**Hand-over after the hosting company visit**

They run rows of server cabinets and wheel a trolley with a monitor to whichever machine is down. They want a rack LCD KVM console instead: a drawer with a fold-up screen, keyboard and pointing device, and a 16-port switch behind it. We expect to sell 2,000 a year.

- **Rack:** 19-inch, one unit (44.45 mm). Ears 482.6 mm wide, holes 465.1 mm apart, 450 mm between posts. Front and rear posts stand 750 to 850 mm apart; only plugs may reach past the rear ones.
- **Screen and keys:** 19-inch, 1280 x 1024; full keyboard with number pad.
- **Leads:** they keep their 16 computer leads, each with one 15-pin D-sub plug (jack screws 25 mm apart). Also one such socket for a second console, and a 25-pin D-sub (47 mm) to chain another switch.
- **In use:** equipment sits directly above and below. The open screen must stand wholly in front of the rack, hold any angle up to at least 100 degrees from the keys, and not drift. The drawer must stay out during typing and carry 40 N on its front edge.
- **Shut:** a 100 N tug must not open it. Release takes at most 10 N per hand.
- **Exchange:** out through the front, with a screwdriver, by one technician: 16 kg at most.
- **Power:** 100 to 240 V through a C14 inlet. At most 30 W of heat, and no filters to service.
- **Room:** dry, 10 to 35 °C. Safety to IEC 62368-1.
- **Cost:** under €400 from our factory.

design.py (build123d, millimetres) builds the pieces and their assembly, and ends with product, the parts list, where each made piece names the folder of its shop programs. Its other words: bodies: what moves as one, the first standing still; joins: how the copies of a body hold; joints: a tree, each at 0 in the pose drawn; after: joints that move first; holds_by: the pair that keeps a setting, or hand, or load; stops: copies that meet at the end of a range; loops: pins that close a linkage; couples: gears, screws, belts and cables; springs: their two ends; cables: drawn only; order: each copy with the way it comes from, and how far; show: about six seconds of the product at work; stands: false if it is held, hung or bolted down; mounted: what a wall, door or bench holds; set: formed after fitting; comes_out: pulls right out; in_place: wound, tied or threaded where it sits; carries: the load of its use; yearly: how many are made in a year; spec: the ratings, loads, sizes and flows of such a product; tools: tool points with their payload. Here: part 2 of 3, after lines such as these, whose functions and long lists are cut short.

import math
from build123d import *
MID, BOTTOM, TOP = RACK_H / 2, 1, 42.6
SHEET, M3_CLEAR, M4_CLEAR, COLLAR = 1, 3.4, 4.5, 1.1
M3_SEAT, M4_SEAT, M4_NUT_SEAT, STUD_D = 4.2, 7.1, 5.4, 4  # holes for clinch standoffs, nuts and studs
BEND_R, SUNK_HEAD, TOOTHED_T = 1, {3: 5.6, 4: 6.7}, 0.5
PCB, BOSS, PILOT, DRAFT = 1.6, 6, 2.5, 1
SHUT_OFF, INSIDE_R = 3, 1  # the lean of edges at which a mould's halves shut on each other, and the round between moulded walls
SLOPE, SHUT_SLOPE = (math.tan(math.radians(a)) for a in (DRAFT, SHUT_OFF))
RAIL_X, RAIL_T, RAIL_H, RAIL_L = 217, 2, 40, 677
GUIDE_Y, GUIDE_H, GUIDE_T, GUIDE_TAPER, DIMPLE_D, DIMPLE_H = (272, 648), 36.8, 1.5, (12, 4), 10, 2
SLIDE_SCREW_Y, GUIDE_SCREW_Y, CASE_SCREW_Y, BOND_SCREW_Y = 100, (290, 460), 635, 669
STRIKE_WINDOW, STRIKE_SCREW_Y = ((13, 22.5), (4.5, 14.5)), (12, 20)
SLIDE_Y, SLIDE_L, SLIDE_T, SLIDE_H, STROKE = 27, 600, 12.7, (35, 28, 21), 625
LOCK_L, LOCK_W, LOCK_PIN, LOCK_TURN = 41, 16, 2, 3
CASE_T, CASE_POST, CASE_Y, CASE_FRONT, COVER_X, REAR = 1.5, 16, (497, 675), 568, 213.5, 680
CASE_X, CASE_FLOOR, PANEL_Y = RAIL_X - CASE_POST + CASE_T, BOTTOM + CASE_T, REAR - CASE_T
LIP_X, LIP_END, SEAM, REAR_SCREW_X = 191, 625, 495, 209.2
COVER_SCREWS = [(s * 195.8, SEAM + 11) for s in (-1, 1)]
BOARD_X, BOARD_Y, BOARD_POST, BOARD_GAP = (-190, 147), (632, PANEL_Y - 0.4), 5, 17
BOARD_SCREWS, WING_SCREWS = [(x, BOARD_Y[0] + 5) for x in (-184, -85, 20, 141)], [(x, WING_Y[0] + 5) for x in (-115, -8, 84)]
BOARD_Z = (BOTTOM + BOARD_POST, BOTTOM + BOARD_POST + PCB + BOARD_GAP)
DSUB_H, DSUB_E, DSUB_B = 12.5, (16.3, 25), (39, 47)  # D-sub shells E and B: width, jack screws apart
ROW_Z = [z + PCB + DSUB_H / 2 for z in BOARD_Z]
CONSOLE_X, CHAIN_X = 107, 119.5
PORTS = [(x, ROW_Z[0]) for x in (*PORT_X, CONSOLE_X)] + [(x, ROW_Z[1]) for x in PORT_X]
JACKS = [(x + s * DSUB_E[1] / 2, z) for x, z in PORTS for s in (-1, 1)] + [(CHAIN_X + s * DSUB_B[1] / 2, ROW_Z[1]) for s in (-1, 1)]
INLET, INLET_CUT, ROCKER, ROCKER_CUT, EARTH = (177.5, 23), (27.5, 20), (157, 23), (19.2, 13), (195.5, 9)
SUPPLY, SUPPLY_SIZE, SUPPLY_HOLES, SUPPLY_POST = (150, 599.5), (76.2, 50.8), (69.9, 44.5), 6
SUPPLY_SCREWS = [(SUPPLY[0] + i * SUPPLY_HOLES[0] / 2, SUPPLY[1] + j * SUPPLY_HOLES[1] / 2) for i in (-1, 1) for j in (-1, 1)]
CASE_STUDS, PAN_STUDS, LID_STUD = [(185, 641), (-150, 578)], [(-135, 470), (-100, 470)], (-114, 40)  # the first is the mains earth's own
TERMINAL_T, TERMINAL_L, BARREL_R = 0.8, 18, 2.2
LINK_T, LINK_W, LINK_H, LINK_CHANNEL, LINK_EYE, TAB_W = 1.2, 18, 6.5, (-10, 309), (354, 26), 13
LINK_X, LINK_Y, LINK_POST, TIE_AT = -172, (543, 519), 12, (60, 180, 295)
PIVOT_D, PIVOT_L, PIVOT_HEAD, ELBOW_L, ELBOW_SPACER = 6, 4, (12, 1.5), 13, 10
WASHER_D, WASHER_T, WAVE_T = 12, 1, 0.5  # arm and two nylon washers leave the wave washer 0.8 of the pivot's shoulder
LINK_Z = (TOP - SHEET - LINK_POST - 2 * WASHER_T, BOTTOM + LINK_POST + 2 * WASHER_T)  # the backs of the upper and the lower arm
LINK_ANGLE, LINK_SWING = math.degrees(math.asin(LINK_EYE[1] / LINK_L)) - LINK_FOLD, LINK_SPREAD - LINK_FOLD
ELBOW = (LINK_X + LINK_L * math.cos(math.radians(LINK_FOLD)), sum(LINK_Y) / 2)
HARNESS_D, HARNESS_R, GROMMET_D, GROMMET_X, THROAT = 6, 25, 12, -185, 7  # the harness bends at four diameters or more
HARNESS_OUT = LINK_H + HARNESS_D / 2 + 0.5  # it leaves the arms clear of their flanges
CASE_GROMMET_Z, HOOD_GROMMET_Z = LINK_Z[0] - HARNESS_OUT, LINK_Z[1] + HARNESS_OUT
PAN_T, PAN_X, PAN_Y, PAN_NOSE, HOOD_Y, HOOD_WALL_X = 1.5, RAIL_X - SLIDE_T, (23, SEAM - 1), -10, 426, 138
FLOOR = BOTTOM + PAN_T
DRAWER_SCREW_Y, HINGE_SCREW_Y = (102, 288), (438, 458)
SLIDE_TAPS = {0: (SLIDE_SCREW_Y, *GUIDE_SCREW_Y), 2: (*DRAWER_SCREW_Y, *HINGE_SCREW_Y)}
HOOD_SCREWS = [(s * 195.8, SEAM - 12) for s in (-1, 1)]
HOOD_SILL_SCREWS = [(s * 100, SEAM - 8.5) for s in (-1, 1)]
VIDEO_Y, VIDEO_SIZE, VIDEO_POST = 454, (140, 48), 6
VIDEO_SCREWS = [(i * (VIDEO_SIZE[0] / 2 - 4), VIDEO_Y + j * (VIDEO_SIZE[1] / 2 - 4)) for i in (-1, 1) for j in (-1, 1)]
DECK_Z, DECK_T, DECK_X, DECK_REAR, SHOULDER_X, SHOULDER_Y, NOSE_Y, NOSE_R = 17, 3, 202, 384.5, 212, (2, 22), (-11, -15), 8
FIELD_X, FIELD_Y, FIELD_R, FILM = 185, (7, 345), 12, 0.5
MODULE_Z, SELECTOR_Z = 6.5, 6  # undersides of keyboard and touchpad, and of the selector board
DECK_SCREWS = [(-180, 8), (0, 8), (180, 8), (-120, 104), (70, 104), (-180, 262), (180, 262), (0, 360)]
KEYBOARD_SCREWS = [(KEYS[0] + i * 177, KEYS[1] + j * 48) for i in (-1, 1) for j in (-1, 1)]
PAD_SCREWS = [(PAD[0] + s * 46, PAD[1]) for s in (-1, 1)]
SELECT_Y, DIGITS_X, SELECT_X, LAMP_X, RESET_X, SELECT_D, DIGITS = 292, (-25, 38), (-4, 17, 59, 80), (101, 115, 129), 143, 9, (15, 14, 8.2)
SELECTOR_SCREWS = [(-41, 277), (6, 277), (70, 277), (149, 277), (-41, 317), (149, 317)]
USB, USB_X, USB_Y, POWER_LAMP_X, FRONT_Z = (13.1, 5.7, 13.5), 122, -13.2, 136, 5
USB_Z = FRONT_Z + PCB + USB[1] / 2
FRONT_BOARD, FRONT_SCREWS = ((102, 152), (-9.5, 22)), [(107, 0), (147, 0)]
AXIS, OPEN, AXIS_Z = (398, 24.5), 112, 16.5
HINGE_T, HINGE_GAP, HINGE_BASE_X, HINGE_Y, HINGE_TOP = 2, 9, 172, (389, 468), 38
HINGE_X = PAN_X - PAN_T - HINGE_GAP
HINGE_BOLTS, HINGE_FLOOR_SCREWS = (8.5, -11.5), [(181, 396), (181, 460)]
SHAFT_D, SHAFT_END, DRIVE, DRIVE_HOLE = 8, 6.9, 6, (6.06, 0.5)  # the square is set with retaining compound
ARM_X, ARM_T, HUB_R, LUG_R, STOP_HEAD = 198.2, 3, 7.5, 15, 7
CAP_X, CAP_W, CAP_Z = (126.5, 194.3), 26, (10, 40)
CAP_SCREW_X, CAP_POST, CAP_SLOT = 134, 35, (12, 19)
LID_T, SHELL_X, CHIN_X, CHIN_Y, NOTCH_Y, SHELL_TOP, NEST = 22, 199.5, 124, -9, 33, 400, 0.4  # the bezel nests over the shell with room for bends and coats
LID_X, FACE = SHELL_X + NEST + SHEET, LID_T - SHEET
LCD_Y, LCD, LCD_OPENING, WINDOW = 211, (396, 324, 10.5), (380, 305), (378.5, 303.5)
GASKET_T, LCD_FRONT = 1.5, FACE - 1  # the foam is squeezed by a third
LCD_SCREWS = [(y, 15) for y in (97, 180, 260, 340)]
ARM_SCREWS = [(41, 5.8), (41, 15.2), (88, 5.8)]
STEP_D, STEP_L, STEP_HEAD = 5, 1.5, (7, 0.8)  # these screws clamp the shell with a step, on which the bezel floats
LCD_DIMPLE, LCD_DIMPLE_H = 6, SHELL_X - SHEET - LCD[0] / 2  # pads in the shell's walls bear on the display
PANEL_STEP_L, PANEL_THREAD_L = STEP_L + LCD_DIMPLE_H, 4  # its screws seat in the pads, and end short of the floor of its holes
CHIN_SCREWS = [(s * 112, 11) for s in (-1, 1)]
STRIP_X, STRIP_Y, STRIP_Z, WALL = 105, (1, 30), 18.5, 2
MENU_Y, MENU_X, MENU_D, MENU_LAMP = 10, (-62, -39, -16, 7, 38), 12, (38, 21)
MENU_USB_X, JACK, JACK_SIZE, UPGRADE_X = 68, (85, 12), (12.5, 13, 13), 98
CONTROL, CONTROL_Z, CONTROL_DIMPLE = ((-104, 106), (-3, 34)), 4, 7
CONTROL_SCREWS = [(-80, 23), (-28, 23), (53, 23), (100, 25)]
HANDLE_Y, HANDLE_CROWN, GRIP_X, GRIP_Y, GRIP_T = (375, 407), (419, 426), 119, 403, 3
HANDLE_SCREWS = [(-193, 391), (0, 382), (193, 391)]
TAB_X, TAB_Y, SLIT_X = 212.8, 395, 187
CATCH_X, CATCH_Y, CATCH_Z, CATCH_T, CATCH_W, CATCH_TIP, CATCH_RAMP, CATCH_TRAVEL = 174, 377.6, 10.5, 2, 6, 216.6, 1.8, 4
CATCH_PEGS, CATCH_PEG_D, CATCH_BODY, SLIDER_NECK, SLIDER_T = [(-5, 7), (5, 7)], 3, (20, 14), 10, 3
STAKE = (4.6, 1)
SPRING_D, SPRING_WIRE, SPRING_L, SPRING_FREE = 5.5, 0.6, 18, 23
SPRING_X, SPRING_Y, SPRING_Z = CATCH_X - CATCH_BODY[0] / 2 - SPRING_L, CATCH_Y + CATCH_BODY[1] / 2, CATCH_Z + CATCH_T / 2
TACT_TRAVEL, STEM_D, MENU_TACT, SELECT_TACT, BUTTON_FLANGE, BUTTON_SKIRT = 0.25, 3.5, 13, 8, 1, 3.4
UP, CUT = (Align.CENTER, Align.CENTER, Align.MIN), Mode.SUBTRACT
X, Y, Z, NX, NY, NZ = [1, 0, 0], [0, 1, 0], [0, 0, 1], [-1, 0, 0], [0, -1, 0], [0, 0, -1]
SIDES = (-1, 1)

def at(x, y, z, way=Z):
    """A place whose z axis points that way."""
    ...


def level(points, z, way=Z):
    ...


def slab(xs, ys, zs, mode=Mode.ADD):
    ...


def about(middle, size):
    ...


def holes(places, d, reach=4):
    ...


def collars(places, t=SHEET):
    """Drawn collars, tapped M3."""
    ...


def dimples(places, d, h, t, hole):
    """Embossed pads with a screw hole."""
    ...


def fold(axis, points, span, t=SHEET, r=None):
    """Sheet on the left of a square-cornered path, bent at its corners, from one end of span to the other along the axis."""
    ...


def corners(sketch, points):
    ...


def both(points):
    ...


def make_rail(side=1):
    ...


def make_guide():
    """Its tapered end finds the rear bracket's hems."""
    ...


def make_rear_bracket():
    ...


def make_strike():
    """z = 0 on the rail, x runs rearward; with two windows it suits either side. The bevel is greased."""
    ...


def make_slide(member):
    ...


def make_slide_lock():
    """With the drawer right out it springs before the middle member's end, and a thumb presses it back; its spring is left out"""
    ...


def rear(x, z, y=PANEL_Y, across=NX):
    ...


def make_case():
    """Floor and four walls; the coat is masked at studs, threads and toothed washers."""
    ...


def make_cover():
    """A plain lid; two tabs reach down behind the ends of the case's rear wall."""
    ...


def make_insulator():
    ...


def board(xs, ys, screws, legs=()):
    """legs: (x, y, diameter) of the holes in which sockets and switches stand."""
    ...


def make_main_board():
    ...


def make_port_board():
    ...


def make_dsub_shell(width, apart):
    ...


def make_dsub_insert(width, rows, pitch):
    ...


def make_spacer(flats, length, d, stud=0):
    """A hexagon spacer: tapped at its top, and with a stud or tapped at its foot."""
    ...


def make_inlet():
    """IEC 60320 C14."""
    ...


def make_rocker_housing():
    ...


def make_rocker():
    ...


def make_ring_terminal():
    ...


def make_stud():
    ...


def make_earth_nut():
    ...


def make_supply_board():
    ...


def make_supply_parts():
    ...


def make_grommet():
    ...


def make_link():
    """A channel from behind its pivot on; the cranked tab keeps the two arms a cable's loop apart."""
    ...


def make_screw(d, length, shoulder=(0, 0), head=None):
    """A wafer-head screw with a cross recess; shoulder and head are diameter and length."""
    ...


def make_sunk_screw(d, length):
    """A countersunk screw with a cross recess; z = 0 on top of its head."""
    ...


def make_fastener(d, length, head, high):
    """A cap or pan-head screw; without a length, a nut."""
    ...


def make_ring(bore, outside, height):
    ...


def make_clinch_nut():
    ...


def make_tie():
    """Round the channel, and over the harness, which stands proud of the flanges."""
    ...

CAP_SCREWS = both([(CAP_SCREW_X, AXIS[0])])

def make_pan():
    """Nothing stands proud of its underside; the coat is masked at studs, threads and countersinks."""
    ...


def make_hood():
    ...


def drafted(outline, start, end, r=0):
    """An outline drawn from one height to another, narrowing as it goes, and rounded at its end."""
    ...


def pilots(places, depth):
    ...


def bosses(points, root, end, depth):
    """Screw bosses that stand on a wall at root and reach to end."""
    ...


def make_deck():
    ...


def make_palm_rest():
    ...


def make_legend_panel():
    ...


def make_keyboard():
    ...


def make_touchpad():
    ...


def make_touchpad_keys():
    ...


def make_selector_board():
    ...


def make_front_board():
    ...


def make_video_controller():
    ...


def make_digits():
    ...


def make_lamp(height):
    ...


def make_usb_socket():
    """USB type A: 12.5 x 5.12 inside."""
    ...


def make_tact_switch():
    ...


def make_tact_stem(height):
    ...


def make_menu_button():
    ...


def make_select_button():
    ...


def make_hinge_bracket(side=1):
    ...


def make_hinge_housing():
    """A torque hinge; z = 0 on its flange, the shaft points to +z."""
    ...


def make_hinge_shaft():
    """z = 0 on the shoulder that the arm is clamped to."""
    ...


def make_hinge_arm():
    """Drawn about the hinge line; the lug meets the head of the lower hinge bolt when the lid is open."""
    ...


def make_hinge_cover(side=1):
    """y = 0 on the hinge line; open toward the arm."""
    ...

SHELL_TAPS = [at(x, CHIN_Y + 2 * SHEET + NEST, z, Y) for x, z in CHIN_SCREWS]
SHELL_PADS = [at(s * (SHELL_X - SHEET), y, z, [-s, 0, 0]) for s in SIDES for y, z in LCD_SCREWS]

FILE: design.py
def make_shell():
    chin, x = CHIN_Y + SHEET + NEST, SHELL_X
    with BuildPart() as shell:
        add(fold("y", [(0, 0), (x, 0), (x, FACE - 1.1)], (NOTCH_Y + 3, HANDLE_Y[0] - 1)))
        add(fold("x", [(NOTCH_Y, FACE - 0.1), (NOTCH_Y, 0), (LCD_Y, 0)], (CHIN_X + 2, x - 6)))
        add(fold("x", [(chin, FACE - 1.1), (chin, 0), (LCD_Y, 0)], (0, CHIN_X - 3)))
        slab((0, CHIN_X - 1.2), (chin + 3, LCD_Y), (0, SHEET))
        holes([at(x, y, z, X) for y, z in ARM_SCREWS], M3_CLEAR)
        mirror(about=Plane.YZ)
        with BuildSketch(), Locations((0, SHELL_TOP)):  # the back runs on behind the handle
            RectangleRounded(2 * (x - 2 * SHEET - 0.5), 60, 2, align=(Align.CENTER, Align.MAX))
        extrude(amount=SHEET)
        holes(level(HANDLE_SCREWS, 0), M3_CLEAR)
        holes([at(*LID_STUD, 0)], STUD_D)
        collars(SHELL_TAPS)
        dimples(SHELL_PADS, LCD_DIMPLE, LCD_DIMPLE_H, SHEET, M3_CLEAR)
        dimples(level(CONTROL_SCREWS, SHEET), CONTROL_DIMPLE, CONTROL_Z - SHEET, SHEET, M3_CLEAR)
    return shell.part


def brow(inset=0):
    """The outline of the lid's free edge."""
    x, low, high, (end, crown) = LID_X - inset, HANDLE_Y[0] + inset, HANDLE_Y[1] - inset, HANDLE_CROWN
    side = [(x, low), (x, high), (GRIP_X + 18 - inset / 2, high), (GRIP_X + 6 - inset / 2, end - inset)]
    with BuildSketch() as outline:
        with BuildLine():
            Polyline(*side[::-1], *[(-u, v) for u, v in side])
            ThreePointArc((-side[3][0], side[3][1]), (0, crown - inset), side[3])
        make_face()
        for point, r in zip(side[1:], (6 - inset, 16 + inset, 12 - inset)):
            fillet(corners(outline, both([point])), r)
    return outline.sketch


def make_bezel():
    x, slit = LID_X, HANDLE_Y[0] - 0.3
    with BuildPart() as bezel:
        add(fold("y", [(x, 2), (x, LID_T), (0, LID_T)], (NOTCH_Y, slit)))
        add(fold("y", [(CHIN_X, 2), (CHIN_X, LID_T), (0, LID_T)], (10, NOTCH_Y - 3)))
        add(fold("x", [(LCD_Y, LID_T), (CHIN_Y, LID_T), (CHIN_Y, 2)], (0, CHIN_X - 3)))
        holes([at(x, y, z, X) for y, z in LCD_SCREWS + ARM_SCREWS], STEP_D + 0.4)
        mirror(about=Plane.YZ)
        with BuildSketch(Plane.XY.offset(FACE)):
            add(brow())
            with Locations((0, slit)):
                Rectangle(2 * SLIT_X, 2)
            with Locations((0, GRIP_Y - 1)):
                Rectangle(2 * GRIP_X + 2, 40, align=(Align.CENTER, Align.MIN), mode=CUT)
            with Locations(*both([(x, HANDLE_Y[0])])):
                Rectangle(2 * (x - SLIT_X), 2.4, mode=CUT)
        extrude(amount=SHEET)
        slab(about(0, WINDOW[0]), about(LCD_Y, WINDOW[1]), (FACE, LID_T), CUT)
        slab(about(0, 2 * STRIP_X), STRIP_Y, (FACE, LID_T), CUT)
        holes(level(HANDLE_SCREWS, LID_T) + SHELL_TAPS, M3_CLEAR)
    return bezel.part


def make_gasket():
    with BuildPart() as gasket:
        with BuildSketch():
            RectangleRounded(LCD[0] - 3, LCD[1] - 3, 2)
            RectangleRounded(*LCD_OPENING, 1, mode=CUT)
        extrude(amount=GASKET_T)
    return gasket.part


def make_lcd_frame():
    with BuildPart() as frame:
        slab(about(0, LCD[0]), about(LCD_Y, LCD[1]), (LCD_FRONT - LCD[2], LCD_FRONT))
        slab(about(0, LCD_OPENING[0]), about(LCD_Y, LCD_OPENING[1]), (LCD_FRONT - 2, LCD_FRONT), CUT)
        holes([at(s * LCD[0] / 2, y, z, X) for y, z in LCD_SCREWS for s in SIDES], 3)
    return frame.part


def make_lcd_screen():
    with BuildPart() as screen:
        slab(about(0, LCD_OPENING[0] - 0.6), about(LCD_Y, LCD_OPENING[1] - 0.6), (LCD_FRONT - 2, LCD_FRONT - 0.3))
    return screen.part


def make_control_panel():
    middle, high, under = sum(STRIP_Y) / 2, STRIP_Y[1] - STRIP_Y[0], STRIP_Z - WALL
    with BuildPart() as panel:
        with BuildSketch(Plane.XY.offset(under)), Locations((0, middle)):
            RectangleRounded(2 * STRIP_X + 2 * WALL + 0.4, high + 2 * WALL + 0.4, 2)
        extrude(amount=FACE - under, taper=DRAFT)
        slab(about(0, 2 * STRIP_X), STRIP_Y, (STRIP_Z, FACE), CUT)
        bosses(CONTROL_SCREWS, under, CONTROL_Z + PCB, under - CONTROL_Z - PCB)
        holes([at(x, MENU_Y, STRIP_Z) for x in MENU_X], MENU_D + 0.6)
        holes([at(*MENU_LAMP, STRIP_Z)], 3.4)
        for (x, y), (wide, deep) in (((MENU_USB_X, MENU_Y), USB[:2]), (JACK, JACK_SIZE[:2]), ((UPGRADE_X, MENU_Y), (6, 3))):
            slab(about(x, wide + 0.6), about(y, deep + 0.6), (under, FACE), CUT)
    return panel.part


def make_control_board():
    legs = [leg for s in SIDES for leg in ((JACK[0] - 0.5, JACK[1] + 6 * s, 2.3), (UPGRADE_X + 4.1 * s, MENU_Y, 1.5), (MENU_USB_X + 6.6 * s, MENU_Y - 1.4, 1.3))]
    return board(*CONTROL, CONTROL_SCREWS, [*legs, (MENU_USB_X, MENU_Y + 2.8, 1.3)])


def make_jack():
    """RJ11, latch to the side."""
    with BuildPart() as jack:
        Box(*JACK_SIZE, align=UP)
        slab((-4.5, 2.4), about(0, 9.9), (2, JACK_SIZE[2]), CUT)
        slab((2, 5), about(0, 4.1), (2, JACK_SIZE[2]), CUT)
    return jack.part


def make_slide_switch():
    with BuildPart() as body:
        Box(8.6, 4.4, 4.7, align=UP)
        slab((-3, 3), (-1.5, 1.5), (2, 4), CUT)
        slab((-2, 2), (-1.1, 1.1), (2, 5), CUT)
    return body.part


def make_slide_switch_knob():
    with BuildPart() as knob:
        slab((-3, 1), (-1.45, 1.45), (2.05, 3.95))
        slab((-2, 0), (-1, 1), (3, STRIP_Z - CONTROL_Z - PCB))
    return knob.part


def wall_notch(plane, floor, width):
    """Open toward the bezel; its sides lean, and it is so wide at its floor."""
    high = FACE - floor
    with BuildPart() as gap:
        with BuildSketch(plane), Locations((0, floor)):
            Trapezoid(width + 2 * high * SHUT_SLOPE, high, 90 - SHUT_OFF, rotation=180, align=(Align.CENTER, Align.MAX))
        extrude(amount=2 * WALL, both=True)
    return gap.part


def handle_notches():
    """Where catch and slider pass through the right-hand walls."""
    return [wall_notch(Plane((LID_X, CATCH_Y + CATCH_W / 2, 0), x_dir=Y, z_dir=X), CATCH_Z - 0.2, CATCH_W + 0.5),
            wall_notch(Plane((CATCH_X - CATCH_TRAVEL / 2, HANDLE_Y[1], 0), x_dir=X, z_dir=NY), FACE - SLIDER_T, SLIDER_NECK + CATCH_TRAVEL)]


def make_handle():
    """Screwed between the bezel and the shell."""
    floor = SHEET + WALL
    with BuildSketch() as room:
        add(brow(WALL))
        with Locations((0, GRIP_Y - WALL)):
            RectangleRounded(2 * (GRIP_X - 4 + WALL), 40, INSIDE_R + WALL, align=(Align.CENTER, Align.MIN), mode=CUT)
        fillet(corners(room, both([(LID_X, HANDLE_Y[0]), (GRIP_X - 4 + WALL, HANDLE_CROWN[0] - WALL)])), 1.5 * INSIDE_R)
    with BuildSketch() as pocket:  # for the fingers, in the handle's back
        add(brow(WALL + 0.3))
        with Locations((0, GRIP_Y - 0.3)):
            Rectangle(2 * (GRIP_X - 3.7), 40, align=(Align.CENTER, Align.MIN), mode=Mode.INTERSECT)
        fillet(pocket.vertices(), 1.5 * INSIDE_R)
    with BuildPart() as handle:
        add(drafted(brow(), FACE, SHEET, 1.8))
        for s in SIDES:
            with BuildSketch(Plane.XY.offset(FACE)), Locations((s * (TAB_X + LID_X - 2) / 2, TAB_Y)):  # tabs close the gap before the slides
                Rectangle(TAB_X - LID_X + 2, WALL + 0.2)
            extrude(amount=3 - FACE, taper=DRAFT)
            fillet(handle.edges(Select.NEW).sort_by(SortBy.LENGTH)[-2:], INSIDE_R)  # their roots
        add(drafted(room.sketch, FACE, floor, INSIDE_R), mode=CUT)
        add(drafted(pocket.sketch, SHEET, FACE - WALL, INSIDE_R), mode=CUT)
        with BuildSketch(Plane.XY.offset(floor)):  # ribs under the catches
            with Locations(*both([(CATCH_X - 2, SPRING_Y + k) for k in (-4, 5)])):
                Rectangle(CATCH_BODY[0], 1.5)
        extrude(amount=CATCH_Z - 0.2 - floor, taper=DRAFT)
        with BuildSketch(Plane.XY.offset(floor)), Locations(*both([(SPRING_X - 0.92, SPRING_Y)])):  # spring seats
            Rectangle(2, 10)
        extrude(amount=13, taper=DRAFT / 2)
        bosses(HANDLE_SCREWS, floor, FACE, 8.5)
        roots = handle.faces().filter_by(Plane.XY).sort_by_distance((0, TAB_Y, floor))[0].inner_wires()
        fillet([edge for root in roots for edge in root.edges()], INSIDE_R / 2)
        pilots(level(HANDLE_SCREWS, SHEET), 8.5)
        add([gap for right in handle_notches() for gap in (right, right.mirror(Plane.YZ))], mode=CUT)
    return handle.part


def make_grip():
    """The rubber grip stands proud, and is the bumper on which the shut lid rests."""
    with BuildPart() as grip:
        with BuildSketch() as outline:
            add(brow())
            with Locations((0, GRIP_Y)):
                Rectangle(2 * GRIP_X, 40, align=(Align.CENTER, Align.MIN), mode=Mode.INTERSECT)
            fillet(outline.vertices().group_by(Axis.Y)[0], 2)
        extrude(amount=GRIP_T)
        chamfer(grip.faces().sort_by(Axis.Z)[-1].edges(), 0.8)
        with Locations((0, GRIP_Y + 8.5, GRIP_T)), GridLocations(5, 4, 45, 3):
            Cylinder(0.8, 0.8, mode=CUT)
    return grip.part


def make_catch():
    """x = 0 under the slider, y = 0 on the edge that carries the ramp. Ramp and guides are greased."""
    half, high, tip = CATCH_BODY[0] / 2, CATCH_BODY[1], CATCH_TIP - CATCH_X
    with BuildPart() as catch:
        with BuildSketch() as outline:
            Polygon((-half, 0), (tip - CATCH_RAMP, 0), (tip, CATCH_W - 1), (tip, CATCH_W), (half, CATCH_W), (half, high), (-half, high), align=None)
            fillet(corners(outline, [(-half, 0), (half, CATCH_W), (half, high), (-half, high)]), 1)
            with Locations((-half, high / 2)):
                SlotOverall(24, 3.2)  # carries the spring
            with Locations(*CATCH_PEGS):
                Circle(CATCH_PEG_D / 2 + 0.1, mode=CUT)
        extrude(amount=CATCH_T)
    return catch.part

def make_slider(staked=True):
    """Same origin as the catch, under which its pegs are hot-staked."""
    head, high = STAKE if staked else (CATCH_PEG_D, STAKE[1] * (STAKE[0] / CATCH_PEG_D) ** 2)
    top, wall = FACE - 0.2 - CATCH_Z, HANDLE_Y[1] - CATCH_Y
    under = top - SLIDER_T + 0.4
    with BuildPart() as slider:
        slab(about(0, CATCH_BODY[0] - 2), (2, wall - WALL - 0.3), (under, top))
        slab(about(0, SLIDER_NECK), (2, wall + 1), (under, top))
        with BuildSketch(Plane.XY.offset(top)):
            Polygon((-9, wall + 0.3), (9, wall + 0.3), (9, wall + 1.5), (1, wall + 5.5), (-1, wall + 5.5), (-9, wall + 1.5), align=None)
        extrude(amount=-8, taper=DRAFT)
        with BuildSketch(Plane.XY.offset(top - 8)), Locations((0, wall + 2.5)):  # cored from the back
            SlotOverall(6, 1.6)
        extrude(amount=5, taper=DRAFT, mode=CUT)
        with Locations(*[(x, y, 0) for x, y in CATCH_PEGS]):
            Cylinder(CATCH_PEG_D / 2, CATCH_T, align=UP)
            Cylinder(head / 2, high, align=(Align.CENTER, Align.CENTER, Align.MAX))
            with Locations((0, 0, CATCH_T)):
                Cone(2.4, 2.5, under - CATCH_T, align=UP)
    return slider.part


# ---- Places

LID = at(0, *AXIS) * Rot(180 - OPEN, 0, 0) * Pos(0, 0, -AXIS_Z)
LID_UP, LID_OUT = list(Plane(LID).y_dir), list(Plane(LID).z_dir)
LID_IN, LID_DOWN = [-v for v in LID_OUT], [-v for v in LID_UP]
RAILS = [Location((s * RAIL_X, 0, MID), (0, 90 - 90 * s, 0)) for s in SIDES]
LINKS = [Location((LINK_X, y, z), (turn, 0, -LINK_ANGLE)) for y, z, turn in zip(LINK_Y, LINK_Z, (180, 0))]  # the channels face each other
STUDS = [Location((x, y, BOTTOM), (0, 0, 90)) for x, y in CASE_STUDS + PAN_STUDS] + [LID * Location((*LID_STUD, 0), (0, 0, 180))]
TERMINALS = [place * Pos(0, 0, t) for place, t in zip(STUDS, (CASE_T, CASE_T, PAN_T, PAN_T, SHEET))]
REAR_SCREWS = [at(s * REAR_SCREW_X, REAR, MID, Y) for s in SIDES]
CONTROL_TOP, SELECTOR_TOP = CONTROL_Z + PCB, SELECTOR_Z + PCB
MENU = [LID * at(x, MENU_Y, CONTROL_TOP) for x in MENU_X]
SELECT = [at(x, SELECT_Y, SELECTOR_TOP) for x in SELECT_X]
ROCKER_AT = rear(*ROCKER, REAR, Z)


def outward(x, points):
    """Places on the left side, then the same on the right, facing out."""
    return [at(s * x, y, z, [s, 0, 0]) for s in SIDES for y, z in points]


def inward(x, points):
    return [place * Rot(180, 0, 0) for place in outward(x, points)]


def along_rail(ys):
    return [(y, MID) for y in ys]


def in_lid(places):
    return [LID * place for place in places]


if __name__ == "__main__":
    guide, bracket, strike, link, tie, grommet = make_guide(), make_rear_bracket(), make_strike(), make_link(), make_tie(), make_grommet()
    outer, middle, inner, lock = *(make_slide(k) for k in range(3)), make_slide_lock()
    m3x4, m3x5, m3x8, m3x10, m4x5, m4x6, m4x8, m4x16 = (make_screw(d, length) for d, lengths in ((3, (4, 5, 8, 10)), (4, (5, 6, 8, 16))) for length in lengths)
    sunk_m3x5, sunk_m3x8, sunk_m4x6, step_screw = make_sunk_screw(3, 5), make_sunk_screw(3, 8), make_sunk_screw(4, 6), make_screw(3, 5, (STEP_D, STEP_L), STEP_HEAD)
    panel_screw = make_screw(3, PANEL_THREAD_L, (STEP_D, PANEL_STEP_L), STEP_HEAD)
    post = {(d, length): make_ring(d, M3_SEAT if d == 3 else M4_SEAT, length) for d, length in ((3, BOARD_POST), (3, SUPPLY_POST), (3, VIDEO_POST), (4, CASE_POST), (4, LINK_POST))}
    stud, terminal, earth_nut, clinch_nut = make_stud(), make_ring_terminal(), make_earth_nut(), make_clinch_nut()
    seat, thrust, wave = make_ring(4.3, WASHER_D, WASHER_T), make_ring(PIVOT_D + 0.2, WASHER_D, WASHER_T), make_ring(6.4, WASHER_D, WAVE_T)
    toothed_m3, toothed_m4, shaft_washer = make_ring(3.2, 6, TOOTHED_T), make_ring(4.3, 8, TOOTHED_T), make_ring(5.3, 10, WASHER_T)
    port, port_insert = make_dsub_shell(*DSUB_E), make_dsub_insert(DSUB_E[0], [(5, -0.57, 2), (5, 0.57, 0), (5, -0.57, -2)], 2.29)
    jack_screw, board_spacer, cap_post = make_spacer(4.75, 4.8, 2.8, 5), make_spacer(5.5, BOARD_GAP, 3, 6), make_spacer(5.5, CAP_POST, 3)
    pivot, usb, digits, lamp, tact = make_screw(4, 8, (PIVOT_D, PIVOT_L), PIVOT_HEAD), make_usb_socket(), make_digits(), make_lamp(DECK_Z - SELECTOR_TOP), make_tact_switch()
    menu_stem, select_stem, menu_button, select_button = make_tact_stem(MENU_TACT), make_tact_stem(SELECT_TACT), make_menu_button(), make_select_button()
    housing, shaft, arm, hinge_spacer = make_hinge_housing(), make_hinge_shaft(), make_hinge_arm(), make_ring(4.3, 8, HINGE_GAP)
    stop_bolt, shaft_nut = make_fastener(4, 8, STOP_HEAD, 4), make_fastener(5, 0, 8, 2.7)
    catch, slider, spring = make_catch(), make_slider(), make_ring(SPRING_D - 2 * SPRING_WIRE, SPRING_D, SPRING_L)
    bonds, lift = outward(RAIL_X + RAIL_T, along_rail([BOND_SCREW_Y])), Pos(0, 0, TOOTHED_T)
    assembly = Compound(children=[
        Pos(-RAIL_X, 0, MID) * make_rail(-1),  # Left rail-1
        Pos(RAIL_X, 0, MID) * make_rail(1),  # Right rail-1
        *[place * guide for place in RAILS],  # Guide
        *[place * bracket for place in RAILS],  # Rear bracket
        *[at(s * RAIL_X, 0, MID, [-s, 0, 0]) * strike for s in SIDES],  # Strike
        *[place * outer for place in RAILS],  # Slide outer rail
        *[place * middle for place in RAILS],  # Slide middle rail
        *[place * inner for place in RAILS],  # Slide inner rail
        *[place * lock for place in RAILS],  # Slide lock
        *[place * m3x5 for place in outward(RAIL_X + RAIL_T, along_rail(STRIKE_SCREW_Y))],  # Strike screw
        *[place * m4x5 for place in outward(RAIL_X + RAIL_T, along_rail([SLIDE_SCREW_Y]))],  # Slide screw
        *[place * m4x6 for place in outward(RAIL_X + RAIL_T + GUIDE_T, along_rail(GUIDE_SCREW_Y))],  # Guide screw
        *[place * m4x8 for place in outward(RAIL_X + RAIL_T + GUIDE_T, along_rail([CASE_SCREW_Y]))],  # Case screw
        *[place * toothed_m4 for place in (*bonds, rear(*EARTH, REAR))],  # Toothed washer
        *[place * lift * m4x8 for place in bonds],  # Bond screw
        Location() * make_case(),  # Case-1
        Location() * make_cover(),  # Cover-1
        *[place * post[4, CASE_POST] for place in outward(CASE_X - CASE_T, along_rail([CASE_SCREW_Y, BOND_SCREW_Y]))],  # Case standoff
        *[place * post[3, BOARD_POST] for place in level(BOARD_SCREWS + WING_SCREWS, BOTTOM)],  # Board standoff
        *[place * post[3, SUPPLY_POST] for place in level(SUPPLY_SCREWS, BOTTOM)],  # Supply standoff
        *[place * toothed_m3 for place in REAR_SCREWS],  # Cover washer
        *[place * m3x5 for place in level(COVER_SCREWS, TOP) + [place * lift for place in REAR_SCREWS]],  # Cover screw
        Pos(*SUPPLY, CASE_FLOOR) * make_insulator(),  # Insulator-1
        Pos(*SUPPLY, BOTTOM + SUPPLY_POST) * make_supply_board(),  # Supply board-1
        Pos(*SUPPLY, BOTTOM + SUPPLY_POST) * make_supply_parts(),  # Supply parts-1
        *[place * m3x5 for place in level(SUPPLY_SCREWS, BOTTOM + SUPPLY_POST + PCB)],  # Supply screw
        Pos(0, 0, BOARD_Z[0]) * make_main_board(),  # Main board-1
        Pos(0, 0, BOARD_Z[1]) * make_port_board(),  # Port board-1
        *[place * board_spacer for place in level(BOARD_SCREWS, BOARD_Z[0] + PCB)],  # Board spacer
        *[place * m3x5 for place in level(WING_SCREWS, BOARD_Z[0] + PCB) + level(BOARD_SCREWS, BOARD_Z[1] + PCB)],  # Board screw
        *[rear(x, z) * port for x, z in PORTS],  # Port socket
        *[rear(x, z) * port_insert for x, z in PORTS],  # Port insert
        rear(CHAIN_X, ROW_Z[1]) * make_dsub_shell(*DSUB_B),  # Chain socket-1
        rear(CHAIN_X, ROW_Z[1]) * make_dsub_insert(DSUB_B[0], [(13, 0, 1.42), (12, 0, -1.42)], 2.77),  # Chain insert-1
        *[rear(x, z, REAR) * jack_screw for x, z in JACKS],  # Jack screw
        rear(*INLET, REAR, Z) * make_inlet(),  # Mains inlet-1
        ROCKER_AT * make_rocker_housing(),  # Mains switch-1
        ROCKER_AT * Location((0, 0, 1), (0, -10, 0)) * make_rocker(),  # Rocker-1
        at(EARTH[0], PANEL_Y, EARTH[1], NY) * clinch_nut,  # Earth screw nut-1
        rear(*EARTH, REAR) * lift * make_fastener(4, 8, 8, 3.1),  # Earth screw-1
        *[place * stud for place in STUDS],  # Earth stud
        *[place * terminal for place in TERMINALS],  # Earth terminal
        *[place * Pos(0, 0, TERMINAL_T) * earth_nut for place in TERMINALS],  # Earth nut
        at(GROMMET_X, CASE_FRONT + CASE_T / 2, CASE_GROMMET_Z, Y) * grommet,  # Grommet-1
        at(GROMMET_X, PAN_Y[1] - SHEET / 2, HOOD_GROMMET_Z, Y) * grommet,  # Grommet-2
        *[place * link for place in LINKS],  # Link arm
        *[place * Pos(x, 0, 0) * tie for place in LINKS for x in TIE_AT],  # Cable tie
        at(LINK_X, LINK_Y[0], TOP - SHEET, NZ) * post[4, LINK_POST],  # Case link standoff-1
        at(LINK_X, LINK_Y[1], BOTTOM) * post[4, LINK_POST],  # Drawer link standoff-1
        *[place * Pos(0, 0, -2 * WASHER_T) * seat for place in LINKS],  # Pivot seat
        *[place * Pos(0, 0, z) * thrust for place in LINKS for z in (-WASHER_T, LINK_T)],  # Thrust washer
        *[place * Pos(0, 0, LINK_T + WASHER_T) * wave for place in LINKS],  # Wave washer
        *[place * Pos(0, 0, PIVOT_L - WASHER_T) * pivot for place in LINKS],  # Pivot screw
        at(*ELBOW, LINK_Z[1] + ELBOW_L) * make_screw(4, 8, (PIVOT_D, ELBOW_L), PIVOT_HEAD),  # Elbow screw-1
        at(*ELBOW, LINK_Z[1] + LINK_T) * make_ring(PIVOT_D + 0.2, WASHER_D, ELBOW_SPACER),  # Elbow spacer-1
        at(*ELBOW, LINK_Z[1], NZ) * seat,  # Elbow washer-1
        at(*ELBOW, LINK_Z[1] - WASHER_T, NZ) * make_fastener(4, 0, 7, 5),  # Elbow nut-1
        Location() * make_pan(),  # Pan-1
        Location() * make_hood(),  # Hood-1
        *[place * m4x5 for place in inward(PAN_X - PAN_T, along_rail(DRAWER_SCREW_Y))],  # Drawer screw
        *[place * m3x4 for place in level(HOOD_SCREWS, TOP)],  # Hood screw
        *[place * sunk_m3x5 for place in level(HOOD_SILL_SCREWS, BOTTOM, NZ)],  # Sill screw
        *[place * post[3, VIDEO_POST] for place in level(VIDEO_SCREWS, BOTTOM)],  # Video standoff
        Pos(0, 0, BOTTOM + VIDEO_POST) * make_video_controller(),  # Video controller-1
        *[place * m3x5 for place in level(VIDEO_SCREWS, BOTTOM + VIDEO_POST + PCB)],  # Video screw
        Location() * make_deck(),  # Deck-1
        Pos(0, 0, DECK_Z - FILM) * make_palm_rest(),  # Palm rest-1
        Pos(0, 0, DECK_Z - FILM) * make_legend_panel(),  # Legend panel-1
        Location() * make_keyboard(),  # Keyboard-1
        Location() * make_touchpad(),  # Touchpad-1
        Location() * make_touchpad_keys(),  # Touchpad keys-1
        *[place * sunk_m3x8 for place in level(DECK_SCREWS, BOTTOM, NZ)],  # Deck screw
        *[place * m3x8 for place in level(KEYBOARD_SCREWS + PAD_SCREWS, MODULE_Z, NZ) + level(SELECTOR_SCREWS, SELECTOR_Z, NZ) + level(FRONT_SCREWS, FRONT_Z, NZ)],  # Module screw
        Pos(0, 0, SELECTOR_Z) * make_selector_board(),  # Selector board-1
        *[Pos(x, SELECT_Y, SELECTOR_TOP) * digits for x in DIGITS_X],  # LED display
        *[Pos(x, SELECT_Y, SELECTOR_TOP) * lamp for x in LAMP_X],  # Lock LED
        *[place * tact for place in SELECT],  # Select switch
        *[place * select_stem for place in SELECT],  # Select stem
        *[place * Pos(0, 0, SELECT_TACT) * select_button for place in SELECT],  # Select button
        Pos(0, 0, FRONT_Z) * make_front_board(),  # Front board-1
        at(USB_X, USB_Y + USB[2], USB_Z, NY) * usb,  # Front USB socket-1
        at(POWER_LAMP_X, USB_Y + 8.5, USB_Z, NY) * make_lamp(9),  # Power LED-1
        Location() * make_hinge_bracket(-1),  # Left hinge bracket-1
        Location() * make_hinge_bracket(1),  # Right hinge bracket-1
        *[Location(Plane((s * (HINGE_X - HINGE_T), *AXIS), x_dir=(0, s, 0), z_dir=(s, 0, 0))) * housing for s in SIDES],  # Hinge housing
        *[place * shaft for place in in_lid(outward(ARM_X - ARM_T, [(0, AXIS_Z)]))],  # Hinge shaft
        *[LID * Pos(s * (ARM_X - ARM_T / 2), 0, AXIS_Z) * arm for s in SIDES],  # Hinge arm
        *[place * shaft_washer for place in in_lid(outward(ARM_X, [(0, AXIS_Z)]))],  # Hinge washer
        *[place * shaft_nut for place in in_lid(outward(ARM_X + WASHER_T, [(0, AXIS_Z)]))],  # Hinge nut
        *[place * m4x8 for place in outward(HINGE_X, [(AXIS[0], AXIS[1] + HINGE_BOLTS[0])])],  # Hinge screw
        *[place * stop_bolt for place in outward(HINGE_X, [(AXIS[0], AXIS[1] + HINGE_BOLTS[1])])],  # Stop bolt
        *[place * clinch_nut for place in level(both(HINGE_FLOOR_SCREWS), FLOOR + HINGE_T)],  # Hinge floor nut
        *[place * sunk_m4x6 for place in level(both(HINGE_FLOOR_SCREWS), BOTTOM, NZ)],  # Hinge floor screw
        *[place * hinge_spacer for place in outward(HINGE_X, along_rail(HINGE_SCREW_Y))],  # Hinge spacer
        *[place * m4x16 for place in inward(HINGE_X - HINGE_T, along_rail(HINGE_SCREW_Y))],  # Hinge wall screw
        Pos(0, AXIS[0], 0) * make_hinge_cover(-1),  # Left hinge cover-1
        Pos(0, AXIS[0], 0) * make_hinge_cover(1),  # Right hinge cover-1
        *[place * cap_post for place in level(CAP_SCREWS, FLOOR)],  # Hinge cover spacer
        *[place * sunk_m3x8 for place in level(CAP_SCREWS, BOTTOM, NZ)],  # Spacer screw
        *[place * m3x8 for place in level(CAP_SCREWS, CAP_Z[1])],  # Hinge cover screw
        LID * make_shell(),  # Shell-1
        LID * make_bezel(),  # Bezel-1

        LID * Pos(0, LCD_Y, FACE - GASKET_T) * make_gasket(),  # Gasket-1
        LID * make_lcd_frame(),  # LCD frame-1
        LID * make_lcd_screen(),  # LCD screen-1
        *[place * panel_screw for place in in_lid(outward(SHELL_X + STEP_L, LCD_SCREWS))],  # Panel screw
        *[place * step_screw for place in in_lid(outward(SHELL_X + STEP_L, ARM_SCREWS))],  # Arm screw
        *[LID * at(x, CHIN_Y, z, NY) * m3x4 for x, z in CHIN_SCREWS],  # Chin screw
        LID * make_control_panel(),  # Control panel-1
        LID * Pos(0, 0, CONTROL_Z) * make_control_board(),  # Control board-1
        *[place * m3x10 for place in in_lid(level(CONTROL_SCREWS, CONTROL_Z - SHEET, NZ))],  # Control screw
        *[place * tact for place in MENU],  # Menu switch
        *[place * menu_stem for place in MENU],  # Menu stem
        *[place * Pos(0, 0, MENU_TACT) * menu_button for place in MENU[:-1]],  # Menu button
        MENU[-1] * Pos(0, 0, MENU_TACT) * menu_button,  # Power button-1
        LID * Pos(*MENU_LAMP, CONTROL_TOP) * make_lamp(MENU_TACT),  # Screen LED-1
        LID * Pos(MENU_USB_X, MENU_Y, CONTROL_TOP) * usb,  # Lid USB socket-1
        LID * Pos(*JACK, CONTROL_TOP) * make_jack(),  # Firmware jack-1
        LID * Pos(UPGRADE_X, MENU_Y, CONTROL_TOP) * make_slide_switch(),  # Firmware switch-1
        LID * Pos(UPGRADE_X, MENU_Y, CONTROL_TOP) * make_slide_switch_knob(),  # Firmware knob-1
        LID * make_handle(),  # Handle-1
        LID * Pos(0, 0, FACE) * make_grip(),  # Grip-1
        *[place * m3x8 for place in in_lid(level(HANDLE_SCREWS, LID_T) + level(HANDLE_SCREWS, 0, NZ))],  # Handle screw
        *[LID * Location((s * CATCH_X, CATCH_Y, CATCH_Z + CATCH_T * (s < 0)), (0, 90 - 90 * s, 0)) * catch for s in SIDES],  # Catch
        *[LID * Pos(s * CATCH_X, CATCH_Y, CATCH_Z) * slider for s in SIDES],  # Release slider
        *[place * spring for place in in_lid(outward(SPRING_X, [(SPRING_Y, SPRING_Z)]))],  # Catch spring
    ])


def each(name, count, first=1):
    return [f"{name}-{k}" for k in range(first, first + count)]


def put(copies, way, travel=30):
    return {"put": copies if isinstance(copies, list) else [copies], "from": way, "travel": travel}


def sideways(name, count, inside=False):
    """The left copies go in from the left and the right ones from the right, or both from inside."""
    return [put(each(name, count, 1 + k * count), [-s if inside else s, 0, 0], 20) for k, s in enumerate(SIDES)]


def group(name, *steps):
    return {"group": name, "steps": list(steps)}


def spot(x, y, z):
    """Where a point of the lid lies."""
    return list((LID * Pos(x, y, z)).position)


def made(name, material, finish):
    return {name: {"folder": name.lower().replace(" ", "_"), "material": material, "finish": finish}}


def thread(male, d, start, end, at_xy=(0, 0), pitch=None):
    return {"male": male, "d": d, "pitch": pitch or {2.8: 0.635, 3: 0.5, 4: 0.7, 5: 0.8}[d], "from": [*at_xy, start], "to": [*at_xy, end]}


def bought(names, what, material, finish, grams, threads=()):
    return {name: {"bought": what, "material": material, "finish": finish, "grams": grams, "threads": list(threads)} for name in names.split(", ")}


def standard(names, what):
    return {name: {"bought": what} for name in names.split(", ")}


def screws(names, d, length, finish="zinc steel", forming=False, sunk=False):
    head = f"countersunk (head {SUNK_HEAD[d]})" if sunk else "wafer-head"
    what = f"{head} thread-forming screw {d} x {length} for plastics" if forming else f"{head} screw M{d} x {length}, class 8.8, with locking patch"
    return bought(names, what, "steel", finish, round(0.006 * d * d * (length + 3), 1), [thread(True, d, sunk * (d - SUNK_HEAD[d]) / 2, -length, pitch=-1.1 if forming else None)])


def taps(places, d, depth):
    return [{"male": False, "d": d, "pitch": {3: 0.5, 4: 0.7}[d], "from": list((p * Pos(0, 0, depth[0])).position), "to": list((p * Pos(0, 0, depth[1])).position)} for p in places]


def rail_steps(k, rail, way):
    back = [-way[0], 0, 0]
    return group(f"rail {k}", put(rail, Z), put([f"Slide {part}-{k}" for part in ("outer rail", "middle rail", "inner rail", "lock")], back), put(f"Slide screw-{k}", way),
                 put(f"Strike-{k}", back), put(each("Strike screw", 2, 2 * k - 1), way), put(f"Guide-{k}", way), put(each("Guide screw", 2, 2 * k - 1), way))


def earth_steps(count, first, way=Z):
    return [put(each("Earth stud", count, first), [-v for v in way]), put(each("Earth terminal", count, first), way), put(each("Earth nut", count, first), way)]


def pivot_steps(k, way):
    return [put(copy, way, 40) for copy in (f"Thrust washer-{2 * k}", f"Wave washer-{k}", f"Pivot screw-{k}")]


def hinge_steps(k, bracket, way):
    return group(f"hinge {k}", put(bracket, Z), put([f"Hinge floor nut-{k}", f"Hinge floor nut-{k + 2}"], Z),
                 put([f"Hinge housing-{k}", f"Hinge shaft-{k}"], [-way[0], 0, 0]), put([f"Hinge screw-{k}", f"Stop bolt-{k}"], way),
                 put(f"Hinge arm-{k}", way), put(f"Hinge washer-{k}", way), put(f"Hinge nut-{k}", way))


def wire(d, colour, *points):
    return {"d": d, "finish": f"{colour} plastic", "through": [list(p) for p in points]}


def on(body, place):
    return body, list(place.position), list(Plane(place).z_dir)


def on_link(k, x, y, z, way):
    return on(("upper arm", "lower arm")[k], LINKS[k] * at(x, y, z, way))


def at_terminal(k, body, way):
    """A wire leaves the barrel along Y, and comes to it along NY."""
    return on(body, TERMINALS[k] * at(0, TERMINAL_L, BARREL_R, way))


def through_hinge(s):
    return [("drawer", [s * 146, HOOD_Y - 4, FLOOR + 5], NY), ("drawer", [s * 146, AXIS[0] + 6, 16], Z),
            ("drawer", [s * 138, AXIS[0] + 5.5, AXIS[1] - 1], [-s, 0, 0]), ("lid", spot(s * 116, 0, AXIS_Z - 2), [-s, 0, 0])]


STEEL, BLACK, GREY, RESIN = "steel DC01", "#1b1c1f paint", "#3b3c42 paint", "#202124 plastic"
SLIDE = f"ball-bearing slide 35 x {SLIDE_L}, three members, progressive, travel {STROKE}, lock-out with sprung release lever, tapped M4, 25 kg"
HINGE, SUPPLY_NAME = "torque hinge 4.5 N m, flanged, shaft 8", "open frame power supply 100-250 V to 12 V, 2.5 A, 30 W, with 2 A fuse"
PANEL, ROCKER_NAME = "19 inch TFT LCD module 1280 x 1024, LED backlight, 12 V 12 W", "mains rocker switch, snap-in, 250 V 6 A, for a 1.25 to 2 mm panel"
SOCKETS = [f"{name}-{k}" for name, count in (("Port", len(PORTS)), ("Chain", 1)) for k in range(1, count + 1)]
SOCKET_PAIRS = [[name.replace("-", " socket-"), name.replace("-", " insert-")] for name in SOCKETS]
MENU_CAPS, SELECT_CAPS = [*each("Menu button", 4), "Power button-1"], each("Select button", 4)
KEYS_AT = [(kind, k, *key) for kind, places, caps in (("Menu", MENU, MENU_CAPS), ("Select", SELECT, SELECT_CAPS)) for k, key in enumerate(zip(places, caps), 1)]
MIDDLES = ("left middle", "right middle")
CATCHES = {"left catch": CATCH_TRAVEL, "right catch": CATCH_TRAVEL}
LOCKS = {"left lock": LOCK_TURN, "right lock": LOCK_TURN}
SUPPLY_TOP, VIDEO_TOP, MAIN_TOP = BOTTOM + SUPPLY_POST + 10, BOTTOM + VIDEO_POST + 8, BOARD_Z[0] + PCB
# the harness turns level: a quarter circle at each wall, and half a circle round the elbow, which opens as the drawer comes out
LOOP_X = LINK_EYE[0] + 10 - HARNESS_R
ALONG_ARM = [(GROMMET_X + HARNESS_R - LINK_X, HARNESS_OUT), *[(x, LINK_T + HARNESS_D / 2) for x in (TIE_AT[0], TIE_AT[-1], LOOP_X)]]
HARNESS = [*[("frame", [GROMMET_X, y, CASE_GROMMET_Z], NY) for y in (CASE_FRONT + 6, CASE_FRONT)], *[on_link(0, x, 0, z, X) for x, z in ALONG_ARM],
           on_link(0, LOOP_X + HARNESS_R, LINK_EYE[1], (LINK_Z[0] - LINK_Z[1]) / 2, Y), *[on_link(1, x, 0, z, NX) for x, z in ALONG_ARM[::-1]],
           *[("drawer", [GROMMET_X, y, HOOD_GROMMET_Z], NY) for y in (PAN_Y[1], PAN_Y[1] - 6)]]

product = {
    "name": "1U rack LCD KVM console, 16 ports",
    "yearly": 2000,
    "pieces": {
        **made("Left rail", "mild steel S235", BLACK), **made("Right rail", "mild steel S235", BLACK),
        **made("Guide", STEEL, "blackened steel"), **made("Rear bracket", STEEL, BLACK), **made("Strike", STEEL, "zinc steel"),
        **made("Case", STEEL, BLACK), **made("Cover", STEEL, BLACK), **made("Insulator", "PC V0", "black plastic"), **made("Link arm", STEEL, "zinc steel"),
        **made("Pan", STEEL, BLACK), **made("Hood", STEEL, BLACK), **made("Deck", "ABS V0", "#3d4248 plastic"),
        **made("Palm rest", "PC", "#d4d8d8 plastic"), **made("Legend panel", "PC", "#d4d8d8 plastic"),
        **made("Select button", "ABS", "#aab0b8 plastic"), **made("Menu button", "ABS", "#777a86 plastic"),
        "Power button": {"folder": "menu_button", "material": "ABS", "finish": "#c4c7cc plastic"},
        **made("Left hinge bracket", "mild steel S235", "blackened steel"), **made("Right hinge bracket", "mild steel S235", "blackened steel"),
        **made("Hinge arm", "alloy steel 42CrMo4", "blackened steel"), **made("Left hinge cover", "ABS", "#303136 plastic"), **made("Right hinge cover", "ABS", "#303136 plastic"),
        **made("Shell", STEEL, BLACK), **made("Bezel", STEEL, GREY), **made("Gasket", "foam", "black foam"), **made("Control panel", "ABS V0", "#0e0e10 plastic"),
        **made("Handle", "PC-ABS", RESIN), **made("Grip", "TPU", "#46484d rubber"), **made("Catch", STEEL, "zinc steel"),
        "Release slider": {"folder": "release_slider", "material": "acetal (POM)", "finish": RESIN, "set": True}, **made("Catch spring", "stainless steel 304", "stainless steel"),
        **made("Main board", "FR4", "green"), **made("Port board", "FR4", "green"), **made("Selector board", "FR4", "green"),
        **made("Front board", "FR4", "green"), **made("Control board", "FR4", "green"),
        **bought("Slide outer rail", SLIDE, "zinc steel", "zinc steel", 250, taps([at(0, y, 0, NX) for y in SLIDE_TAPS[0]], 4, (0, 2.8))),
        **bought("Slide middle rail", SLIDE, "zinc steel", "zinc steel", 230), **bought("Slide lock", SLIDE, "zinc die-cast", "zinc", 14),
        **bought("Slide inner rail", SLIDE, "zinc steel", "zinc steel", 175, taps([at(-SLIDE_T, y, 0, X) for y in SLIDE_TAPS[2]], 4, (0, 2.8))),
        **bought("Hinge housing", HINGE, "zinc die-cast", "zinc", 26, [thread(False, 4, 0, -7.5, (0, y)) for y in HINGE_BOLTS]),
        **bought("Hinge shaft", HINGE, "hardened steel", "steel", 15, [thread(True, 5, ARM_T - 0.3, SHAFT_END)]),
        **bought("LCD frame", PANEL, "steel and glass", "zinc steel", 1000, taps(outward(LCD[0] / 2, LCD_SCREWS), 3, (0, -4))),
        **bought("LCD screen", PANEL, "glass", "#1c2f4d glass", 450),
        **bought("Keyboard", "keyboard module, 105 keys, 5 V 0.1 W", "ABS", "#2b2c2c plastic", 330),
        **bought("Touchpad", "touchpad module with two buttons, 5 V 0.05 W", "ABS", "#2f3034 plastic", 25),
        **bought("Touchpad keys", "touchpad module with two buttons, 5 V 0.05 W", "ABS", "#565a60 plastic", 3),
        **bought("Video controller", "LCD controller board, VGA to LVDS, with backlight driver, 12 V 3 W", "circuit board", "green circuit board", 60),
        **bought("Supply board", SUPPLY_NAME, "circuit board", "green circuit board", 14), **bought("Supply parts", SUPPLY_NAME, "ferrite and copper wire", "yellow tape", 55),
        **bought("Mains inlet", "IEC appliance inlet C14, 10 A, snap-in, for a coated 1.5 mm panel", "pa6", "black plastic", 11),
        **bought("Mains switch", ROCKER_NAME, "pa66", "black plastic", 2.8), **bought("Rocker", ROCKER_NAME, "pa66", "black plastic", 0.9),
        **bought("Earth terminal", "crimp ring terminal M4, 0.5-1.5 mm2, toothed", "tinned copper", "tin", 0.8),
        **bought("Earth nut", "nut M4 with captive toothed washer", "steel", "zinc steel", 1, [thread(False, 4, TOOTHED_T, TOOTHED_T + 3.2)]),
        **bought("Toothed washer", "toothed lock washer DIN 6797 A, M4", "spring steel", "zinc steel", 0.1),
        **bought("Cover washer", "toothed lock washer DIN 6797 A, M3", "spring steel", "blackened steel", 0.1),
        **bought("Port socket", "D-sub HD15 socket, right-angle", "steel and PBT", "nickel", 8, [thread(False, 2.8, 0, -6, (s * DSUB_E[1] / 2, 0)) for s in SIDES]),
        **bought("Port insert", "D-sub HD15 socket, right-angle", "PBT", "#e2a94a plastic", 1),
        **bought("Chain socket", "D-sub DB25 socket, right-angle", "steel and PBT", "nickel", 13, [thread(False, 2.8, 0, -6, (s * DSUB_B[1] / 2, 0)) for s in SIDES]),
        **bought("Chain insert", "D-sub DB25 socket, right-angle", "PBT", "black plastic", 2),
        **bought("Jack screw", "D-sub jack screw 4-40 UNC", "brass", "nickel", 0.8, [thread(True, 2.8, 0, -5)]),
        **bought("Board spacer", f"male-female hexagon standoff M3 x {BOARD_GAP} + 6", "brass", "brass", 3, [thread(True, 3, 0, -6), thread(False, 3, BOARD_GAP, BOARD_GAP - 8)]),
        **bought("Hinge cover spacer", f"hexagon standoff M3 x {CAP_POST}", "brass", "brass", 7, [thread(False, 3, 0, 8), thread(False, 3, CAP_POST, CAP_POST - 8)]),
        **bought("Hinge spacer", f"round spacer 4.3 x 8 x {HINGE_GAP}", "steel", "zinc steel", 2.7),
        **bought("Grommet", f"split strain-relief grommet for {HARNESS_D} mm cable, groove {GROMMET_D} x {CASE_T}", "rubber", "black rubber", 0.9),
        **bought("Cable tie", "cable tie 2.5 x 100", "pa66", "black plastic", 0.3),
        **bought("Pivot screw", f"low-head shoulder screw 6 x {PIVOT_L}, M4, with locking patch", "steel", "zinc steel", 3, [thread(True, 4, -PIVOT_L, -PIVOT_L - 8)]),
        **bought("Elbow screw", f"low-head shoulder screw 6 x {ELBOW_L}, M4", "steel", "zinc steel", 5, [thread(True, 4, -ELBOW_L, -ELBOW_L - 8)]),
        **bought("Pivot seat, Elbow washer", "large washer ISO 7093 M4", "steel", "zinc steel", 0.8),
        **bought("Thrust washer", f"nylon washer 6.2 x {WASHER_D} x {WASHER_T}", "pa66", "white nylon", 0.1),
        **bought("Elbow spacer", f"nylon spacer 6.2 x {WASHER_D} x {ELBOW_SPACER}", "pa66", "white nylon", 0.9),
        **bought("LED display", "two-digit 7-segment LED display 0.3 inch, common cathode, 2 V 10 mA", "epoxy", "#1a0808 plastic", 1.5),
        **bought("Lock LED", "LED 3 mm green 2 V 5 mA on a spacer, 9.4 high", "epoxy", "#b9d8b9 plastic", 0.2),
        **bought("Power LED", "LED 3 mm green 2 V 5 mA in a right-angle holder", "epoxy", "#b9d8b9 plastic", 0.2),
        **bought("Screen LED", "LED 3 mm green 2 V 5 mA on a spacer, 13 high", "epoxy", "#b9d8b9 plastic", 0.2),
        **bought("Front USB socket", "USB type A socket, right-angle", "brass and PBT", "nickel", 2), **bought("Lid USB socket", "USB type A socket, upright", "brass and PBT", "nickel", 2),
        **bought("Firmware jack", "RJ11 6P4C jack, upright", "PBT", "black plastic", 2),
        **bought("Firmware switch, Firmware knob", "slide switch SPDT 8.6 x 4.4, long knob", "pa66", "#8d9096 plastic", 0.3),
        **bought("Menu switch, Menu stem", f"tact switch 6 mm square, {MENU_TACT} high, 1.6 N", "pa66", "black plastic", 0.2),
        **bought("Select switch, Select stem", f"tact switch 6 mm square, {SELECT_TACT} high, 1.6 N", "pa66", "black plastic", 0.2),
        **screws("Hood screw, Chin screw", 3, 4, "blackened steel"), **screws("Cover screw", 3, 5, "blackened steel"),
        **bought("Panel screw", f"low-head shoulder screw {STEP_D} x {PANEL_STEP_L:g}, M3 x {PANEL_THREAD_L}, with locking patch", "steel", "blackened steel", 0.7,
                 [thread(True, 3, -PANEL_STEP_L, -PANEL_STEP_L - PANEL_THREAD_L)]),
        **bought("Arm screw", f"low-head shoulder screw {STEP_D} x {STEP_L}, M3, with locking patch", "steel", "blackened steel", 0.7, [thread(True, 3, -STEP_L, -STEP_L - 5)]),
        **screws("Strike screw, Supply screw, Board screw, Video screw", 3, 5), **screws("Hinge cover screw", 3, 8, "blackened steel"),
        **screws("Drawer screw, Slide screw", 4, 5), **screws("Guide screw", 4, 6), **screws("Case screw, Bond screw, Hinge screw", 4, 8), **screws("Hinge wall screw", 4, 16),
        **screws("Module screw, Handle screw", 3, 8, forming=True), **screws("Control screw", 3, 10, forming=True), **screws("Deck screw", 3, 8, forming=True, sunk=True),
        **screws("Sill screw", 3, 5, sunk=True), **screws("Spacer screw", 3, 8, sunk=True), **screws("Hinge floor screw", 4, 6, sunk=True),
        **standard("Case standoff", f"STANDOFF M4x{CASE_POST}"), **standard("Board standoff", f"STANDOFF M3x{BOARD_POST}"), **standard("Supply standoff", f"STANDOFF M3x{SUPPLY_POST}"),
        **standard("Video standoff", f"STANDOFF M3x{VIDEO_POST}"), **standard("Case link standoff, Drawer link standoff", f"STANDOFF M4x{LINK_POST}"),
